A small maker of gifts and toys wants a snap-together polar bear robot: a figure with no drive that its owner builds, poses by hand and stands on a desk or shelf. Craft and museum shops want something for children and adults who like taking things apart, and their customers prefer natural materials to plastic. The bear must come apart and go together many times without tools, except for its legs, which stay on. Its head nods and stays where it is put. The body must also accept parts sold later, such as a tail or a pack. It lives indoors and dry.

It sells at about 120 euros, which leaves little for tools at this volume. Children under three are not its users.

| Need | Target or limit |
|---|---|
| Yearly volume | 150 |
| Size, in any pose | at most 120 mm long, 50 mm wide, 110 mm high |
| Mass | at most 75 g |
| Standing | stays up on a 10° slope, facing any way |
| Head nod | at least 25° up and 25° down, holds its pose |
| Pull to part a joint meant for the owner | 5 to 20 N |
| Pull on a leg, body held beside it | 70 N, leg stays on |
| Free places for later parts | at least 3 |
| Works cost | at most 45 euros |
| Tools, all parts together | at most 2,000 euros |

# The design

**What 75 g and 2,000 euros rule out**

There are two very different loads here. The owner's joints must let go at 5 to 20 N, while a leg must hold 70 N. So the legs can't use the same joint as everything else. The other hard limits are mass and tool money.

I look at the body first. Carved from solid beech at this size it is about 60 x 49 x 40 mm, or 118 cm³. At 0.7 g/cm³ that is 83 g, over the limit before it has a head. Moulded plastic is light, but steel moulds would swallow the tool budget at 150 a year, and the customers don't want plastic. Vegetable-tanned leather, pressed damp and dried in its mould, keeps its shape with no core. It needs only simple moulds, and it is light. I choose it, with a white coat on the grain side and raw cut edges.

The body becomes two shells, each 22 mm deep, that meet on the middle plane with a 0.4 mm gap. That makes 44.4 mm across and leaves a little for the neck under the 50 mm limit. The hide is 2 mm. Back and belly slope 9° and the ends 21°, so the dried leather comes off its plug. I make the outline the same at both ends. One form, turned round, then serves both sides, and one shape of shell mould is enough. Only the holes in the corner tabs differ.

**One snap for everything the owner opens**

Magnets would be quick, but a strong magnet that works loose is dangerous to swallow. Screws need a tool. A 10 mm press stud with a parallel-wire spring is bought cheaply, sets with hand tools and can also turn. I use one size throughout: 14 studs and 10 sockets.

The stud has a 4.8 mm head and a 4.4 mm waist. The 0.6 mm wire's two legs sit 2.4 mm from the axis when free. To pass the head each must move to (4.8 + 0.6)/2 = 2.7 mm, a spread of 0.3 mm. With the waist's flanks at 30° to the axis, I estimate that a snap lets go at 7 to 14 N, depending on friction.

A shut snap measures 2.2 mm from back to back. At the four corners this would hold the shells apart, so the tabs step back by 0.7 mm each. The flange stays nearly closed and the tabs stand 1.8 mm apart with the snap between them.

Each shell also carries four studs in its walls: two on the back and one at each end. The front ones hold the neck. The four at the rear stay free for later parts.

**A neck that can't turn and a head that can**

A neck on one snap would spin. Each neck half therefore takes two, one on the back and one on the chest, 32 mm apart and facing 87° from each other. Neither can turn while the other is shut. A one-piece neck would have to close on four studs facing four ways, so I split it into a left and a right half.

A flat sheet folded along straight lines can't reach these two seats and the cheek without creases. The halves are pressed damp as saddles, which costs a mould for each hand. I accept that, because the shells share theirs.

The head is simpler: one sheet, cut flat with eyes and ears, then bent damp over a former. It needs no press mould. Two cheek snaps form its hinge. A cross-pin would give a truer axis, but it would be one more loose piece and would need its own friction. The snaps bring theirs. Each wire leg presses with about 1.7 N at a 2.2 mm radius, so four legs at a friction of 0.2 give 4 x 1.7 x 2.2 x 0.2 = 3 N mm. The head's 2 g of leather sits about 8 mm ahead of the axis and asks 0.002 x 9.81 x 8 = 0.16 N mm. The pose holds with plenty to spare.

A snap has no end stop, so I shape the neck's top edge to give one. The lowered muzzle lands on a front corner and the rear edge of the raised head butts on a step, each at 29°.

Neck and head are 1.5 mm hide. In 2 mm they would put a third more leather ahead of the front feet, and they also have to flex during assembly.

**Legs that stay on**

The lower tabs hang 9 mm below the belly seats. A 16 mm leg under a 1.5 mm washer keeps them 8.5 mm above the table. The legs are turned from beech dowel, 9.5 mm across, and painted: 600 a year, with no tool to pay for.

A screw driven from inside is awkward. There is only about 45 mm between belly and back inside the shell, too little for a screw and an ordinary straight driver. So a bought M3 sleeve nut, 4 x 15 mm with a 9 mm head, comes down from inside through belly, washer and leg, and an M3 x 8 screw goes in from the sole. The sleeve's length sets the clamp: 15 mm, less 11.9 mm of leg above the counterbore and 1.5 mm of washer, leaves 1.6 mm for the 2 mm hide. Tightening harder can't crush it further. Epoxy in belly and leg stops the leg turning.

The belly slopes, so each leg gets a level seat 9.2 mm across. The 9 mm brass washer fits that seat. The 9.5 mm leg alone would ride on its rim.

At 70 N the sleeve's head tries to punch through the hide over π x 9 x 1.6 = 45 mm², or 1.5 MPa. The screw head bears on a ring of beech from 4.1 to 5.5 mm, 10.6 mm², or 6.6 MPa along the grain. Both are low for these materials.

**Building it and opening it**

The shells and neck halves are formed, dried, trimmed and punched first. The legs go on while the shells are open, then the wall studs and the corner snaps, and the shells are pressed together. I check the feet on a flat plate at this point. Each neck half snaps on the back with its chest lobe held clear, and then the lobe is pressed home. The head comes down with its cheeks spread, and finger and thumb close both snaps. There are no cables or electrical parts. The owner opens it all in reverse, down to the two shells.

**Check against the brief**

- Size: met. 107 mm long, 45 mm wide over the neck and 97 mm high. Nodding adds less than 1 mm to the length.
- Mass: to be weighed. My first estimate is 55 g; adding up the pieces roughly gives nearer 63 g, still under 75 g. The four leg sets are about 14.5 g of that, mostly metal.
- Standing: to be tested. I estimate the centre of mass at 41 mm up and 9 mm behind the front leg axes. The flat of a foot reaches 3.95 mm further, so it tips forward at atan(12.95/41) = 17.5°, and sideways at about 21°.
- Nod: met, 29° each way. Holding the pose is to be tested; the estimated friction is well over ten times what the head asks.
- Parting pull: to be tested on samples; 7 to 14 N expected at each snap. The shells must be opened corner by corner, since all four snaps at once would take 28 to 56 N.
- Leg pull: to be tested at 70 N. The stresses above are low, but punched leather varies.
- Free places: met, four.
- Works cost and tool cost: not costed. Parts and hours must be added up against 45 euros, and the three press moulds, the head's former and the punches against 2,000, before the design is released. The shared shell mould, the single snap size, the bent head and the turned legs serve them.
- Volume: not shown. 150 a year is about three bears a week, which suits hand forming and setting, but the one shell mould must then press and dry six shells a week. I have to time the drying before release. If six don't fit, a second shell mould is needed, out of the same tool money.

Some weak spots stay open. The cheek snaps lean 16° off the nod axis, and the leather must give a little as the head turns. Neck and head must be flexed each time they go on, and how often the leather stands that is to be tested, against a number of openings that I still have to ask the maker for. If it tires sooner, the hide or the shape of the neck must change. Hide varies, so feet and gaps will too. A glued leg isn't a repair for the owner. Loose snaps and legs are small parts, which is why the age limit matters.

design.py (build123d, millimetres) builds the pieces and their assembly, and ends with product, the parts list, where each made piece names the folder of its shop programs. Its other words: bodies: what moves as one, the first standing still; joins: how the copies of a body hold; joints: a tree, each at 0 in the pose drawn; holds_by: the pair that keeps a setting, or hand, or load; stops: copies that meet at the end of a range; order: each copy with the way it comes from, and how far; show: about six seconds of the product at work; yearly: how many are made in a year; spec: the ratings, loads, sizes and flows of such a product.

FILE: design.py
"""AniSnap polar bear: a passive figure of wet-formed leather, held together by press studs. The nose points to -x."""
import functools
import math

from build123d import *


# Leather: vegetable-tanned, with a white face coat and raw edges
HIDE = 2.0  # shells
THIN = 1.5  # neck and head
GRIP = 0.8  # a fastener squeezes the hide to this share of its thickness, and is drawn that far into it

# Press stud: 10 mm parallel-spring snap, one size throughout
CAP_D, CAP_H = 10.0, 1.5
STUD_FLANGE_D, STUD_D, STUD_WAIST_D, STUD_H, CROWN_R = 9.3, 4.8, 4.4, 3.4, 0.9
WAIST_FLANK, WAIST_R = 30.0, 0.4  # on flanks at this angle to its axis the snap lets go at 7 to 14 N
BALL_Z = 2.2  # where the set post reaches its full spread, low in the stud's head
POST_FLANGE_D, POST_D, POST_MOUTH_R = 10.0, 2.9, 0.5
UPSET_D = 3.8  # the post's end spreads inside the stud's head
SNAP_WALL = 0.25  # drawn brass
SOCKET_D, SOCKET_RIM, SOCKET_MOUTH_D = 10.0, 1.2, 5.6  # the rim leaves the wire 0.1 of play
SOCKET_BOSS_D, SOCKET_BOSS_H, SOCKET_R = 5.6, 2.0, 0.5  # the cap clears the boss down to a grip of 0.95
CAP_SHANK_D, CAP_ROLL, CAP_ROLL_T, CAP_LIP = 2.5, 0.7, 0.35, 1.5
WIRE_D, SPRING_R, SPRING_BEND_R, SPRING_TIP_X = 0.6, 4.1, 0.5, -2.2  # EN 10270-3 wire, at half its strength and clear of the rim as the head passes
WIRE_BITE = 0.1  # each leg of the spring is drawn this far into the waist that it presses on
SNAP_GAP = 2.2  # from the back of the stud to the back of the socket across a shut snap
WAIST_Z = SNAP_GAP - SOCKET_RIM / 2
POST_HOLE_D, SOCKET_HOLE_D = 3.0, SOCKET_BOSS_D

# Shell: x along the body, y up, z from the seam out to the flank
SEAM_GAP = 0.4  # the seam is not glued
DEPTH = 22.0
BACK_AT_SEAM, BACK_SLOPE = 26.0, 9.0  # half the height, and the slope of back and belly
END_AT_SEAM, END_SLOPE = 34.0, 21.0  # half the length, and the slope of chest and rump
CORNER_AT_SEAM, CORNER_SLOPE = 31.5, 30.0  # the ends are bowed, and fall back to their corners
END_FLAT = 10.0  # the middle of each end is flat, for its stud
CORNER_R, FLANK_R, ROOT_R = 7.5, 5.5, 0.5
FLANGE = 3.0
TAB_X, TAB_Y, TAB_D, TAB_BLEND_R = 35.0, 27.0, 13.0, 2.0  # the upper front tab lies under the neck
TAB_LIFT = (SNAP_GAP - (1 - GRIP) * HIDE - SEAM_GAP) / 2  # the tabs part, with a snap between them
TAB_FLAT_R, TAB_RAMP_R = 5.5, 14.0
STUD_X, STUD_DEPTH, END_STUD_DEPTH = 13.5, 11.5, 13.0
SEAT_D, SEAT_BLEND, SEAT_RISE = 9.2, 1.2, 1.0  # a level seat in the belly over each leg

# Leg: a painted dowel under a brass washer. Its insert, a stock sleeve nut, comes down through belly, washer and leg, and a screw in the sole seats on its end.
LEG_X, LEG_D, LEG_H, FOOT_R = 15.0, 9.5, 16.0, 0.8
WASHER_D, WASHER_BORE, WASHER_T = 9.0, 4.3, 1.5
SLEEVE_D, SLEEVE_L, SLEEVE_HEAD_D, SLEEVE_HEAD_H = 4.0, 15.0, 9.0, 1.2
SLEEVE_SLOT, SLEEVE_SLOT_DEPTH, SLEEVE_CHAMFER = 1.0, 0.6, 0.15
SLEEVE_MOUTH_D, SLEEVE_MOUTH_L, THREAD_DEPTH = 3.1, 1.5, 12.0  # its plain mouth takes the run-out of the screw's thread
SCREW_D, SCREW_L = 3.0, 8.0  # ISO 4762 M3 x 8
SCREW_HEAD_D, SCREW_HEAD_H, SCREW_KEY, SCREW_KEY_DEPTH = 5.5, 3.0, 2.5, 1.6
LEG_BORE_D, SOLE_BORE_D, LEAD_IN = 4.1, 5.7, 0.3
SOLE_DEPTH = LEG_H + WASHER_T + GRIP * HIDE - SLEEVE_L  # the sleeve ends flush with this counterbore, so its length sets the squeeze of the belly

# Head: half the flat pattern, x from the nose along the ridge, y down the side
NOSE, HEAD_PITCH = (-65.0, 0.0, 76.0), 36.5
HEAD_L = 33.5
JAW, CHIN, JOWL, POLL = (5.0, 15.0), (14.5, 26.0), (24.0, 33.0), (HEAD_L, 20.0)
CHIN_R, JOWL_R, POLL_R = 30.0, 8.0, 12.0
CHEEK_SNAP = (23.0, 21.5)
EYE, EYE_D = (16.5, 12.5), 2.0
EAR_FRONT, EAR_TIP, EAR_REAR = (21.0, 9.5), (25.5, 7.5), (29.0, 11.5)
EAR_SLIT, EAR_SLIT_END = 1.3, 0.5  # the V-cut narrows from its tip to two blunt ends
# A bend: the two ends of the line where it begins, its angle (+ is outward) and its inner radius
CROWN_BEND = ((-2.0, 0.8), (36.0, 1.5), -33.0, 7.5)
CHEEK_BEND = ((-2.0, 6.5), (36.0, 14.5), -44.0, 7.0)
EAR_BEND = (EAR_REAR, EAR_FRONT, 35.0, THIN)
NOD = 29.0  # each way, until the head meets the edges of the neck

# Neck half: a saddle that rises from back and chest to the cheek; its former's z is the way that the mould opens
NECK_FORMER = Plane(origin=(-30, -10, 65), x_dir=(5, -2, 0), z_dir=(-2, -5, 3))
NECK_GRID = (range(-27, 31), range(-34, 31))
SEAT_RINGS = ((1.5, 4), (3.0, 8), (4.5, 12))  # radius and count of the points that keep it flat under a snap
# The left half's flesh side passes through these points of the product
NAPE = [(-7, -3, 71.5), (-15, -1.5, 73.5), (-24.5, -3.5, 80), (-33.5, -5.5, 90)]
CREST = [(-44.5, -7.5, 85), (-52.5, -3, 76)]  # it leans in under the head
THROAT = [(-46.5, -3.5, 69), (-42.5, -2.5, 58), (-38.5, -3, 49.5)]
SHOULDER = [(-27.5, -21, 56), (-25.5, -20, 62.5), (-21, -20.5, 65), (-33, -13, 60)]
# Its trim line on the former; the edge is cut square to the hide
BACK_LOBE = [(18.5, 12.5), (23, 10), (25, 5), (21.5, 1), (15.5, -2.5)]
CHEST_LOBE = [(8.5, -5.5), (6.5, -11), (6, -19), (5, -26), (2.5, -28.5), (-4, -26.5), (-7.5, -18.5)]
THROAT_EDGE = [(-10, -12), (-14.5, -4), (-19, 4)]
FRONT_STOP = [(-22.5, 7), (-22.5, 9.5), (-17.5, 11.5), (-12, 16)]  # the lowered muzzle lands on this corner
REAR_STOP = [(-7.5, 17.5), (-6, 19), (-6, 22), (-5, 23), (-3.5, 21.5)]  # the rear edge of the raised head butts on this step
NAPE_EDGE = [(-1, 19), (4.5, 16.5), (11.5, 14)]

UP = (Align.CENTER, Align.CENTER, Align.MIN)
DOWN = (Align.CENTER, Align.CENTER, Align.MAX)


def wall(at_seam, slope, depth, inset=0.0):
    """How far a shell's wall lies from its middle at that depth: the white face, or that far inside it."""
    return at_seam - (depth - HIDE) * math.tan(math.radians(slope)) - inset / math.cos(math.radians(slope))


def k_factor(radius):
    """Where the fibre that keeps its length lies in a bend, as a share of the thickness."""
    return 0.38 if radius <= THIN else 0.43 if radius <= 3 * THIN else 0.5


def allowance(bend):
    """The length of flat leather that a bend takes up."""
    angle, radius = bend[2:]
    return math.radians(abs(angle)) * (radius + k_factor(radius) * THIN)


def bend_frame(bend):
    """A frame in the flat: x along the line where a bend begins, y across the bend."""
    return Plane(Vector(bend[0]), x_dir=Vector(bend[1]) - Vector(bend[0]), z_dir=(0, 0, 1)).location


def folded(bend, share=1.0):
    """The move of the leather that lies that share of the way through a bend."""
    angle, radius = bend[2:]
    axis, frame = THIN + radius if angle > 0 else -radius, bend_frame(bend)
    return frame * Pos(0, 0, axis) * Rot(angle * share, 0, 0) * Pos(0, -allowance(bend) * share, -axis) * frame.inverse()


def mirrored(place):
    """The place that lies opposite this one, across y = 0."""
    plane = Plane(place)
    origin, x_dir, z_dir = (Vector(v.X, -v.Y, v.Z) for v in (plane.origin, plane.x_dir, plane.z_dir))
    return Plane(origin, x_dir=x_dir, z_dir=z_dir).location


# Seats on a shell: z points out of the white face
BACK_Y = wall(BACK_AT_SEAM, BACK_SLOPE, STUD_DEPTH)
END_X = wall(END_AT_SEAM, END_SLOPE, END_STUD_DEPTH)
BACK_SEATS = [Pos(x, BACK_Y, STUD_DEPTH) * Rot(BACK_SLOPE - 90, 0, 0) for x in (-STUD_X, STUD_X)]
END_SEATS = [Pos(way * END_X, 0, END_STUD_DEPTH) * Rot(0, way * (90 - END_SLOPE), 0) for way in (-1, 1)]
LEG_SEATS = [Pos(x, -BACK_Y, STUD_DEPTH) * Rot(90, 0, 0) for x in (-LEG_X, LEG_X)]
TAB_SEATS = [Pos(x, y, TAB_LIFT + HIDE) for x in (-TAB_X, TAB_X) for y in (-TAB_Y, TAB_Y)]
BELLY_Z = LEG_H + WASHER_T
BODY_Z = BELLY_Z + BACK_Y  # middle of the body above the table

# Places in the product
LEFT_SHELL = Pos(0, -SEAM_GAP / 2, BODY_Z) * Rot(90, 0, 0)
RIGHT_SHELL = Rot(0, 0, 180) * LEFT_SHELL
HEAD = Pos(NOSE) * Rot(0, -HEAD_PITCH, 0)
CHEEK = folded(CROWN_BEND) * folded(CHEEK_BEND)
# Seats on the flesh side of the left neck half: back, chest and cheek
NECK_SEATS = [LEFT_SHELL * BACK_SEATS[0] * Pos(0, 0, SNAP_GAP),
              LEFT_SHELL * END_SEATS[0] * Pos(0, 0, SNAP_GAP),
              mirrored(HEAD * CHEEK * Pos(CHEEK_SNAP)) * Pos(0, 0, -SNAP_GAP - THIN)]


def bulge(inset):
    """The bulge of a shell, that far inside its white face."""
    with BuildPart() as part:
        for depth in (-HIDE, DEPTH - inset):
            back = wall(BACK_AT_SEAM, BACK_SLOPE, depth, inset)
            end = wall(END_AT_SEAM, END_SLOPE, depth, inset)
            corner = wall(CORNER_AT_SEAM, CORNER_SLOPE, depth) - inset * math.cos(math.radians(CORNER_SLOPE))
            with BuildSketch(Plane.XY.offset(depth)):
                with BuildLine():
                    Line((end, -END_FLAT / 2), (end, END_FLAT / 2))
                    for way in (-1, 1):
                        TangentArc((end, way * END_FLAT / 2), (corner, way * back), tangent=(0, way))
                    mirror(about=Plane.YZ)
                    for way in (-1, 1):
                        Line((-corner, way * back), (corner, way * back))
                make_face()
        loft(ruled=True)
        corners = [edge for edge in part.edges() if edge.bounding_box().size.Z > HIDE and abs(edge.center().Y) > END_FLAT]
        fillet(corners, CORNER_R - inset)
        fillet(part.faces().sort_by(Axis.Z)[-1].edges(), FLANK_R - inset)
        with Locations(*[seat * Pos(0, 0, -inset) for seat in LEG_SEATS]):
            Cone(SEAT_D / 2 + SEAT_BLEND, SEAT_D / 2, SEAT_RISE, align=DOWN)
            Cone(SEAT_D / 2, SEAT_D / 2 + SEAT_BLEND, SEAT_RISE, align=UP, mode=Mode.SUBTRACT)
    return part.part


@functools.cache
def shell_form(inset):
    """All that lies under a shell's white face (inset 0) or under its flesh side (inset HIDE): a plate, a ramp at each tab, the bulge."""
    with BuildPart() as ramp:
        with BuildSketch(Plane.XZ):
            with BuildLine():
                Polyline((TAB_RAMP_R, 0), (0, 0), (0, TAB_LIFT), (TAB_FLAT_R, TAB_LIFT))
                Spline((TAB_FLAT_R, TAB_LIFT), (TAB_RAMP_R, 0), tangents=((1, 0), (1, 0)))
            make_face()
        revolve(axis=Axis.Z)
    with BuildPart() as part:
        with Locations((0, 0, HIDE - inset)):
            Box(2 * (TAB_X + TAB_RAMP_R + FLANGE), 2 * (TAB_Y + TAB_RAMP_R + FLANGE), DEPTH, align=DOWN)
            with GridLocations(2 * TAB_X, 2 * TAB_Y, 2, 2):
                add(ramp.part)
        add(bulge(inset))
        fillet(part.edges(Select.NEW), ROOT_R + inset)
    return part.part


def shell_outline():
    """The trim line: a narrow flange that runs out into a round tab at each corner."""
    end, corner, back = END_AT_SEAM + FLANGE, CORNER_AT_SEAM + FLANGE / 2, BACK_AT_SEAM + FLANGE
    with BuildSketch() as outline:
        with BuildLine():
            for way in (-1, 1):
                ThreePointArc((way * corner, -back), (way * end, 0), (way * corner, back))
                Line((-corner, way * back), (corner, way * back))
        make_face()
        for x in (-TAB_X, TAB_X):
            for y in (-TAB_Y, TAB_Y):
                root = (x - math.copysign(TAB_D / 2, x), y - math.copysign(TAB_D / 2, y))
                SlotCenterPoint(root, (x, y), TAB_D)
        fillet(outline.vertices().filter_by(lambda v: abs(v.X) < TAB_X - TAB_D / 2 or abs(v.Y) < TAB_Y - TAB_D / 2), TAB_BLEND_R)
    return outline.sketch


def shell_holes(tab_hole_d):
    """Each hole's seat and diameter: four studs, two legs, four tabs."""
    groups = ((BACK_SEATS + END_SEATS, POST_HOLE_D), (LEG_SEATS, SLEEVE_D), (TAB_SEATS, tab_hole_d))
    return [(seat, d) for seats, d in groups for seat in seats]


def shell(tab_hole_d):
    with BuildPart() as part:
        with BuildSketch(Plane.XY.offset(-HIDE)):
            add(shell_outline())
        extrude(amount=DEPTH + 2 * HIDE)
        add(shell_form(0), mode=Mode.INTERSECT)
        add(shell_form(HIDE), mode=Mode.SUBTRACT)
        for seat, d in shell_holes(tab_hole_d):
            with Locations(seat):
                Hole(d / 2, 1.5 * HIDE)
    return part.part


def make_left_shell():
    """Its tabs carry the studs of the four corner snaps."""
    return shell(POST_HOLE_D)


def make_right_shell():
    """Its tabs carry the sockets and caps of the corner snaps"""
    return shell(SOCKET_HOLE_D)


def smooth_sheet(points, xs, ys):
    """The face through these points that bends least, as damp leather lies; it spans the grid xs by ys."""
    def terms(x, y):
        reaches = [math.hypot(x - p.X, y - p.Y) for p in points]
        return [r * r * math.log(r) if r else 0 for r in reaches] + [1, x, y]

    rows = [terms(p.X, p.Y) + [p.Z] for p in points]
    rows += [[row[k] for row in rows] + [0] * 4 for k in (-4, -3, -2)]
    for i in range(len(rows)):
        rows[i:] = sorted(rows[i:], key=lambda row: -abs(row[i]))
        pivot = [v / rows[i][i] for v in rows[i]]
        rows = [pivot if k == i else [v - row[i] * w for v, w in zip(row, pivot)] for k, row in enumerate(rows)]
    grid = [[(x, y, sum(term * row[-1] for term, row in zip(terms(x, y), rows))) for y in ys] for x in xs]
    return Face.make_surface_from_array_of_points(grid, tol=0.03, min_deg=3)


@functools.cache
def neck_skin():
    """The flesh side of the left neck half on its former: a saddle that is flat under each snap."""
    spots = [spot for radius, count in SEAT_RINGS for spot in PolarLocations(radius, count)]
    points = NAPE + CREST + THROAT + SHOULDER + [(seat * spot).position for seat in NECK_SEATS for spot in spots]
    skin = smooth_sheet([NECK_FORMER.to_local_coords(Vector(p)) for p in points], *NECK_GRID)
    return skin if skin.normal_at().Z > 0 else -skin


def neck_holes():
    """Each hole's seat on the white face and its diameter: two sockets and the post of the cheek stud."""
    seats = [NECK_FORMER.location.inverse() * seat * Pos(0, 0, THIN) for seat in NECK_SEATS]
    return list(zip(seats, (SOCKET_HOLE_D, SOCKET_HOLE_D, POST_HOLE_D)))


@functools.cache
def neck_face():
    """The flesh side within the trim line."""
    with BuildPart() as prism:
        with BuildSketch():
            with BuildLine():
                Spline(*BACK_LOBE, *CHEST_LOBE, *THROAT_EDGE, *FRONT_STOP, *REAR_STOP, *NAPE_EDGE, periodic=True)
            make_face()
        extrude(amount=2 * DEPTH, both=True)
    return (neck_skin() & prism.part).face()


@functools.cache
def make_left_neck():
    with BuildPart() as part:
        thicken(neck_face(), amount=THIN)
        for seat, d in neck_holes():
            with Locations(seat):
                Hole(d / 2, 1.5 * THIN)
    return part.part


def make_right_neck():
    left = make_left_neck()
    with BuildPart() as part:
        mirror(left, about=Plane.XZ)
    return part.part


def head_blank():
    """Half the flat pattern of the head, without its holes: the sheet round the ear's opening, and the ear."""
    front, rear = ((Vector(b) - Vector(a)).normalized().rotate(Axis.Z, -90) * EAR_SLIT_END for a, b in ((EAR_FRONT, EAR_TIP), (EAR_TIP, EAR_REAR)))
    with BuildSketch() as sheet:
        Polygon((0, 0), (HEAD_L, 0), POLL, JOWL, CHIN, JAW, align=None)
        for corner, radius in ((CHIN, CHIN_R), (JOWL, JOWL_R), (POLL, POLL_R)):
            fillet(sheet.vertices().sort_by_distance(Vector(corner))[0], radius)
        Polygon(EAR_FRONT, front + EAR_FRONT, Vector(0, -EAR_SLIT) + EAR_TIP, rear + EAR_REAR, EAR_REAR, align=None, mode=Mode.SUBTRACT)
    with BuildSketch() as ear:
        Polygon(EAR_FRONT, EAR_TIP, EAR_REAR, align=None)
    return sheet.sketch, ear.sketch


def bend_strip(bend):
    """The strip of the flat pattern that a bend takes up."""
    with BuildSketch(Plane(bend_frame(bend))) as strip:
        Rectangle(math.dist(*bend[:2]), allowance(bend), align=Align.MIN)
    return strip.sketch


def bent_strip(pattern, bend):
    """That strip as it lies in its bend: a loft through cuts along the bend."""
    frame, cuts = bend_frame(bend), []
    strip = frame.inverse() * (pattern & bend_strip(bend))
    for share in (k / 8 for k in range(9)):
        y = allowance(bend) * share
        span = (strip & Edge.make_line((-HEAD_L, y), (2 * HEAD_L, y))).bounding_box()
        corners = [(span.min.X, y, 0), (span.max.X, y, 0), (span.max.X, y, THIN), (span.min.X, y, THIN)]
        cuts.append(folded(bend, share) * frame * Wire.make_polygon(corners))
    return Solid.make_loft(cuts)


def make_head():
    """One sheet, bent over into a cone that narrows to the muzzle; the ears stand off it."""
    sheet, ear = head_blank()
    crown = folded(CROWN_BEND)
    ridge, temple, cheek = (sheet - bend_strip(CROWN_BEND) - bend_strip(CHEEK_BEND)).faces().sort_by(Axis.Y)
    flats = [ridge, crown * temple, CHEEK * cheek, crown * folded(EAR_BEND) * (ear - bend_strip(EAR_BEND)).face()]
    bends = [bent_strip(sheet, CROWN_BEND), crown * bent_strip(sheet, CHEEK_BEND), crown * bent_strip(ear, EAR_BEND)]
    eye_share = (bend_frame(CHEEK_BEND).inverse() * Pos(EYE)).position.Y / allowance(CHEEK_BEND)
    with BuildPart() as part:
        for flat in flats:
            extrude(flat, amount=THIN)
        add(bends)
        with Locations(crown * folded(CHEEK_BEND, eye_share) * Pos(EYE)):
            Hole(EYE_D / 2, 1.5 * THIN)
        with Locations(CHEEK * Pos(CHEEK_SNAP)):
            Hole(SOCKET_HOLE_D / 2, 1.5 * THIN)
        mirror(about=Plane.XZ)
    return part.part


def make_leg():
    with BuildPart() as part:
        Cylinder(LEG_D / 2, LEG_H, align=UP)
        fillet(part.edges().filter_by(GeomType.CIRCLE).sort_by(Axis.Z)[0], FOOT_R)
        with Locations(Rot(180, 0, 0)):
            CounterBoreHole(LEG_BORE_D / 2, SOLE_BORE_D / 2, SOLE_DEPTH)
        chamfer(part.faces().sort_by(Axis.Z)[-1].inner_wires()[0].edges(), LEAD_IN)
    return part.part


def make_leg_insert():
    """The slotted sleeve nut of a binding screw; z = 0 is the underside of its head."""
    with BuildPart() as part:
        Cylinder(SLEEVE_HEAD_D / 2, SLEEVE_HEAD_H, align=UP)
        Cylinder(SLEEVE_D / 2, SLEEVE_L, align=DOWN)
        fillet(part.faces().sort_by(Axis.Z)[-1].edges(), 0.75 * SLEEVE_HEAD_H)
        chamfer(part.faces().sort_by(Axis.Z)[0].edges(), SLEEVE_CHAMFER)
        with Locations((0, 0, SLEEVE_HEAD_H)):
            Box(SLEEVE_SLOT, SLEEVE_HEAD_D, SLEEVE_SLOT_DEPTH, align=DOWN, mode=Mode.SUBTRACT)
        with Locations(Pos(0, 0, -SLEEVE_L) * Rot(180, 0, 0)):
            CounterBoreHole(SCREW_D / 2, SLEEVE_MOUTH_D / 2, SLEEVE_MOUTH_L, THREAD_DEPTH)
    return part.part


def make_leg_screw():
    with BuildPart() as part:
        Cylinder(SCREW_HEAD_D / 2, SCREW_HEAD_H, align=UP)
        Cylinder(SCREW_D / 2, SCREW_L, align=DOWN)
        chamfer([edge for end in (0, -1) for edge in part.faces().sort_by(Axis.Z)[end].edges()], SCREW_D / 10)
        with BuildSketch(Plane.XY.offset(SCREW_HEAD_H)):
            RegularPolygon(SCREW_KEY / 2, 6, major_radius=False)
        extrude(amount=-SCREW_KEY_DEPTH, mode=Mode.SUBTRACT)
    return part.part


def make_leg_washer():
    with BuildPart() as part:
        Cylinder(WASHER_D / 2, WASHER_T, align=UP)
        Hole(WASHER_BORE / 2)
    return part.part


def upset_end():
    """The line, from the leather up, where the set post lies against the inside of its stud."""
    top, spread = STUD_H - SNAP_WALL, (UPSET_D - POST_D) / 2
    return [(POST_D / 2, BALL_Z - spread), (UPSET_D / 2, BALL_Z), (UPSET_D / 2, top - spread), (POST_D / 2, top), (0, top)]


def make_stud():
    """Flange, barrel, waist and head; z = 0 is the back of the flange."""
    r, w, flank = STUD_D / 2, SNAP_WALL, math.radians(WAIST_FLANK)
    root = (STUD_WAIST_D / 2 - WAIST_R * (1 / math.cos(flank) - 1), WAIST_Z)
    half = (r - root[0]) / math.tan(flank)
    with BuildPart() as part:
        with BuildSketch(Plane.XZ) as section:
            Polygon((0, STUD_H), *upset_end()[::-1], (POST_D / 2, 0), (STUD_FLANGE_D / 2, 0), (STUD_FLANGE_D / 2, w), (r, w),
                    (r, WAIST_Z - half), root, (r, WAIST_Z + half), (r, STUD_H), align=None)
            for corner, radius in ((root, WAIST_R), ((r, STUD_H), CROWN_R)):
                fillet(section.vertices().sort_by_distance(Vector(corner))[0], radius)
        revolve(axis=Axis.Z)
    return part.part


def make_post(hide=HIDE):
    """A hollow post as set in its stud, through leather that thick."""
    grip = GRIP * hide
    bore, end, back = POST_D / 2 - SNAP_WALL, STUD_H - 2 * SNAP_WALL, -grip - SNAP_WALL
    with BuildPart() as part:
        with BuildSketch(Plane.XZ) as section:
            Polygon((POST_FLANGE_D / 2, back), (POST_FLANGE_D / 2, -grip), (POST_D / 2, -grip), *upset_end(), (0, end), (bore, end), (bore, back), align=None)
            fillet(section.vertices().sort_by_distance((bore, back))[0], POST_MOUTH_R)
        revolve(axis=Axis.Z)
    return part.part


def make_neck_post():
    return make_post(THIN)


def make_socket():
    """The boss lies in the leather's hole, and the rolled rim holds the spring; z = 0 is the leather's flesh side."""
    r, boss, mouth, hole, w = SOCKET_D / 2, SOCKET_BOSS_D / 2, SOCKET_MOUTH_D / 2, CAP_SHANK_D / 2, SNAP_WALL
    with BuildPart() as part:
        with BuildSketch(Plane.XZ) as section:
            Polygon((hole, SOCKET_BOSS_H - w), (boss - w, SOCKET_BOSS_H - w), (boss - w, -w), (r - w, -w), (r - w, w - SOCKET_RIM), (mouth, w - SOCKET_RIM),
                    (mouth + w, -SOCKET_RIM), (r, -SOCKET_RIM), (r, 0), (boss, 0), (boss, SOCKET_BOSS_H), (hole, SOCKET_BOSS_H), align=None)
            for corner in ((r, -SOCKET_RIM), (r, 0), (boss, SOCKET_BOSS_H)):
                fillet(section.vertices().sort_by_distance(corner)[0], SOCKET_R)
        revolve(axis=Axis.Z)
    return part.part


def make_snap_spring():
    """A bow of wire in the socket's rim, whose two ends turn back as parallel legs across the mouth."""
    leg = (STUD_WAIST_D + WIRE_D) / 2 - WIRE_BITE
    turn = Vector(math.sqrt((SPRING_R - SPRING_BEND_R) ** 2 - (leg + SPRING_BEND_R) ** 2), leg + SPRING_BEND_R)
    bow_from, z = math.degrees(math.atan2(turn.Y, turn.X)), WAIST_Z - SNAP_GAP
    with BuildPart() as part:
        with BuildSketch(Plane((turn.X, leg, z), z_dir=(-1, 0, 0))) as wire:
            Circle(WIRE_D / 2)
        extrude(amount=turn.X - SPRING_TIP_X)
        revolve(wire.sketch, Axis(turn, (0, 0, 1)), 90 + bow_from)
        mirror(about=Plane.XZ)
        with BuildSketch(Plane(Rot(0, 0, bow_from) * Pos(SPRING_R, 0, z) * Rot(90, 0, 0))):
            Circle(WIRE_D / 2)
        revolve(axis=Axis.Z, revolution_arc=360 - 2 * bow_from)
    return part.part


def make_cap(hide=THIN):
    """A hollow dome with its shank rolled over in the socket, on leather that thick."""
    r, shank, w, grip = CAP_D / 2, CAP_SHANK_D / 2, SNAP_WALL, GRIP * hide
    top, floor = grip + CAP_H, SOCKET_BOSS_H - w
    shoulder = Vector(0.8 * r, grip + 0.65 * CAP_H)
    with BuildPart() as part:
        with BuildSketch(Plane.XZ):
            with BuildLine():
                Spline((0, top), shoulder, (r, grip), tangents=((1, 0), (0, -1)))
                Polyline((r, grip), (r - CAP_LIP, grip), (r - CAP_LIP, grip + w), (r - 2 * w, grip + w), shoulder - (0, w), (r / 2, top - 1.7 * w), (shank, top - 1.2 * w),
                         (shank, floor), (shank + CAP_ROLL, floor), (shank + CAP_ROLL, floor - CAP_ROLL_T), (shank - w, floor - CAP_ROLL_T),
                         (shank - w, top - 1.2 * w), (0, top - w), (0, top))
            make_face()
        revolve(axis=Axis.Z)
    return part.part


def make_tab_cap():
    return make_cap(HIDE)


# Where the snaps stand: z points from the stud's leather to the socket's
SHELLS = (LEFT_SHELL, RIGHT_SHELL)
WALL_STUDS = [place * seat for place in SHELLS for seat in BACK_SEATS + END_SEATS]  # those on the rump and the rear of the back are spare
TAB_STUDS = [LEFT_SHELL * seat * Pos(0, 0, -GRIP * HIDE) * Rot(180, 0, 0) for seat in TAB_SEATS]
CHEEK_STUDS = [seat * Pos(0, 0, THIN) for seat in (NECK_SEATS[2], mirrored(NECK_SEATS[2]))]
NECK_SOCKETS = NECK_SEATS[:2] + [mirrored(seat) for seat in NECK_SEATS[:2]]
HEAD_SOCKETS = [place * Pos(0, 0, SNAP_GAP) for place in CHEEK_STUDS]
TAB_SOCKETS = [place * Pos(0, 0, SNAP_GAP) for place in TAB_STUDS]
STUDS = WALL_STUDS + TAB_STUDS + CHEEK_STUDS
SOCKETS = NECK_SOCKETS + HEAD_SOCKETS + TAB_SOCKETS
FEET = [Pos((place * seat).position - (0, 0, BELLY_Z)) for place in SHELLS for seat in LEG_SEATS]
PIVOT = (CHEEK_STUDS[0] * Pos(0, 0, BALL_Z)).position  # the head nods about the heads of the two cheek studs

if __name__ == "__main__":
    leg, insert, screw, washer = make_leg(), make_leg_insert(), make_leg_screw(), make_leg_washer()
    stud, post, neck_post = make_stud(), make_post(), make_neck_post()
    socket, spring, cap, tab_cap = make_socket(), make_snap_spring(), make_cap(), make_tab_cap()
    assembly = Compound(children=[
        LEFT_SHELL * make_left_shell(),  # Left shell-1
        RIGHT_SHELL * make_right_shell(),  # Right shell-1
        NECK_FORMER.location * make_left_neck(),  # Left neck-1
        mirrored(NECK_FORMER.location) * make_right_neck(),  # Right neck-1
        HEAD * make_head(),  # Head-1
        *[foot * leg for foot in FEET],  # Leg
        *[foot * Pos(0, 0, SOLE_DEPTH + SLEEVE_L) * insert for foot in FEET],  # Leg insert
        *[foot * Pos(0, 0, LEG_H) * washer for foot in FEET],  # Leg washer
        *[foot * Pos(0, 0, SOLE_DEPTH) * Rot(180, 0, 0) * screw for foot in FEET],  # Leg screw, thread lock
        *[place * stud for place in STUDS],  # Stud
        *[place * post for place in WALL_STUDS + TAB_STUDS],  # Post
        *[place * neck_post for place in CHEEK_STUDS],  # Neck post
        *[place * socket for place in SOCKETS],  # Socket
        *[place * spring for place in SOCKETS],  # Snap spring
        *[place * cap for place in NECK_SOCKETS + HEAD_SOCKETS],  # Cap
        *[place * tab_cap for place in TAB_SOCKETS],  # Tab cap
    ])


def copies(piece, *numbers):
    return [f"{piece}-{n}" for n in numbers]


def leather(folder):
    # Only the grain side is white; the flesh side and the cut edges stay raw
    return {"folder": folder, "material": "leather", "finish": "#f1efea paint"}


def snap_part(name, **more):
    return {"bought": f"press stud 10 mm, {name}", "material": "brass C260", "finish": "nickel", **more}


def along(place, way=1):
    return list(Plane(place).z_dir * way)


# By the number of a stud: its post, and the leather that it is set in
POST_OF = dict(enumerate(copies("Post", *range(1, 13)) + copies("Neck post", 1, 2), 1))
STUD_HIDE = dict(enumerate(4 * ["Left shell-1"] + 4 * ["Right shell-1"] + 4 * ["Left shell-1"] + ["Left neck-1", "Right neck-1"], 1))
# By the number of a socket: its cap, its leather, and the stud that it snaps on
CAP_OF = dict(enumerate(copies("Cap", *range(1, 7)) + copies("Tab cap", 1, 2, 3, 4), 1))
SOCKET_HIDE = dict(enumerate(2 * ["Left neck-1"] + 2 * ["Right neck-1"] + 2 * ["Head-1"] + 4 * ["Right shell-1"], 1))
STUD_IN = dict(enumerate(copies("Stud", 1, 3, 6, 8, 13, 14, 9, 10, 11, 12), 1))


def set_studs(*numbers):
    """The post goes through the leather from behind, and the stud is set on it."""
    return [step for n in numbers for step in (
        {"put": [POST_OF[n]], "from": along(STUDS[n - 1], -1), "travel": 8},
        {"put": [f"Stud-{n}"], "from": along(STUDS[n - 1]), "travel": 8})]


def set_sockets(*numbers):
    """The socket, bought with its spring, goes into the leather's hole, and the cap is set in it."""
    return [step for n in numbers for step in (
        {"put": [f"Socket-{n}", f"Snap spring-{n}"], "from": along(SOCKETS[n - 1], -1), "travel": 5},
        {"put": [CAP_OF[n]], "from": along(SOCKETS[n - 1]), "travel": 8})]


def fit_legs(*numbers):
    """The insert goes in from the open shell, wet with epoxy, and a blade in its slot holds it; the screw is driven from the sole, to 0.3 N m on the insert's end."""
    return [step for n in numbers for step in (
        {"put": [f"Leg insert-{n}"], "from": [0, 0, 1], "travel": SLEEVE_L + 2},
        *[{"put": [f"{piece}-{n}"], "from": [0, 0, -1], "travel": SLEEVE_L} for piece in ("Leg washer", "Leg", "Leg screw, thread lock")])]


# The figure is passive: it has no drive, supply, board or cable, and is posed by hand. It is not for children under three.
product = {
    "name": "AniSnap polar bear, a snap-together leather toy figure",
    "yearly": 150,
    "pieces": {
        "Left shell": leather("left_shell"),
        "Right shell": leather("right_shell"),
        "Left neck": leather("left_neck"),
        "Right neck": leather("right_neck"),
        "Head": leather("head"),
        "Leg": {"folder": "leg", "material": "beech", "finish": "#f0e9e4 paint"},
        "Leg insert": {"bought": "slotted sleeve nut M3, sleeve 4 x 15, head 9", "material": "brass C260", "finish": "nickel",
                       "threads": [{"male": False, "d": SCREW_D, "pitch": 0.5, "from": [0, 0, SLEEVE_MOUTH_L - SLEEVE_L], "to": [0, 0, THREAD_DEPTH - SLEEVE_L]}]},
        "Leg washer": {"bought": "spacer washer 4.3 x 9 x 1.5", "material": "brass C260", "finish": "brass"},  # unleaded, since a child can touch it
        "Leg screw, thread lock": {"bought": "ISO4762 M3x8", "finish": "zinc steel"},  # bought with a locking patch
        "Stud": snap_part("stud"),
        "Post": snap_part("long post", set=True),
        "Neck post": snap_part("short post", set=True),
        "Socket": snap_part("spring socket"),
        "Snap spring": snap_part("spring socket", material="stainless spring steel 301", finish="stainless steel", flexible=True),
        "Cap": snap_part("cap", set=True),
        "Tab cap": snap_part("long cap", set=True),
    },
    "bodies": {"body": ["Left shell-1"], "head": ["Head-1", *copies("Socket", 5, 6), *copies("Snap spring", 5, 6), *copies("Cap", 5, 6)]},
    "joins": [
        # The post is upset in its stud, and the leather is squeezed between their two flanges
        *[[post, other, "stake"] for n, post in POST_OF.items() for other in (f"Stud-{n}", STUD_HIDE[n])],
        # The cap's shank is rolled over in its socket, and the leather is squeezed between the two
        *[[cap, f"Socket-{n}", "stake"] for n, cap in CAP_OF.items()],
        *[[f"Socket-{n}", hide, "crimp"] for n, hide in SOCKET_HIDE.items()],
        # The springs of the two cheek snaps catch alike, but turn on their studs: they are the head's joint
        *[[f"Snap spring-{n}", STUD_IN[n], "snap"] for n in (1, 2, 3, 4, 7, 8, 9, 10)],
        *[[f"Leg insert-{n}", other, "glue"] for n, hide in enumerate(2 * ["Left shell-1"] + 2 * ["Right shell-1"], 1) for other in (f"Leg-{n}", hide)],
    ],
    "joints": [{"name": "nod", "type": "hinge", "on": "body", "moves": "head", "at": [PIVOT.X, 0, PIVOT.Z], "axis": [0, 1, 0], "range": [-NOD, NOD],
                "holds_by": ["Snap spring-5", STUD_IN[5]]}],
    # A snap has no stop of its own: leather meets leather, on both halves of the neck
    "stops": [{"joint": "nod", "at": end, "between": ["Head-1", neck]} for end in (-NOD, NOD) for neck in ("Left neck-1", "Right neck-1")],
    "order": [
        {"put": ["Left shell-1"]}, *fit_legs(1, 2), *set_studs(1, 2, 3, 4, 9, 10, 11, 12),
        {"group": "right half", "steps": [{"put": ["Right shell-1"]}, *fit_legs(3, 4), *set_studs(5, 6, 7, 8), *set_sockets(7, 8, 9, 10)]},
        {"put": ["@right half"], "from": [0, 1, 0], "travel": 20},
        {"group": "left neck", "steps": [{"put": ["Left neck-1"]}, *set_sockets(1, 2), *set_studs(13)]},
        {"put": ["@left neck"], "path": [along(SOCKETS[0], 3), along(NECK_FORMER.location, 30)]},
        {"group": "right neck", "steps": [{"put": ["Right neck-1"]}, *set_sockets(3, 4), *set_studs(14)]},
        {"put": ["@right neck"], "path": [along(SOCKETS[2], 3), along(mirrored(NECK_FORMER.location), 30)]},
        {"group": "head", "steps": [{"put": ["Head-1"]}, *set_sockets(5, 6)]},
        {"put": ["@head"], "from": along(HEAD), "travel": 35},
    ],
    "show": [{"move": {"nod": -NOD}, "seconds": 1.2}, {"move": {"nod": NOD}, "seconds": 1.5}, {"move": {"nod": -NOD}, "seconds": 1.2},
             {"move": {"nod": NOD}, "seconds": 1.2}, {"move": {"nod": 0}, "seconds": 1}],
    "spec": {"grams": 55, "size": [107, 45, 97], "loads": [{"on": "Leg-1", "newtons": 70, "way": [0, 0, -1]}]},
}
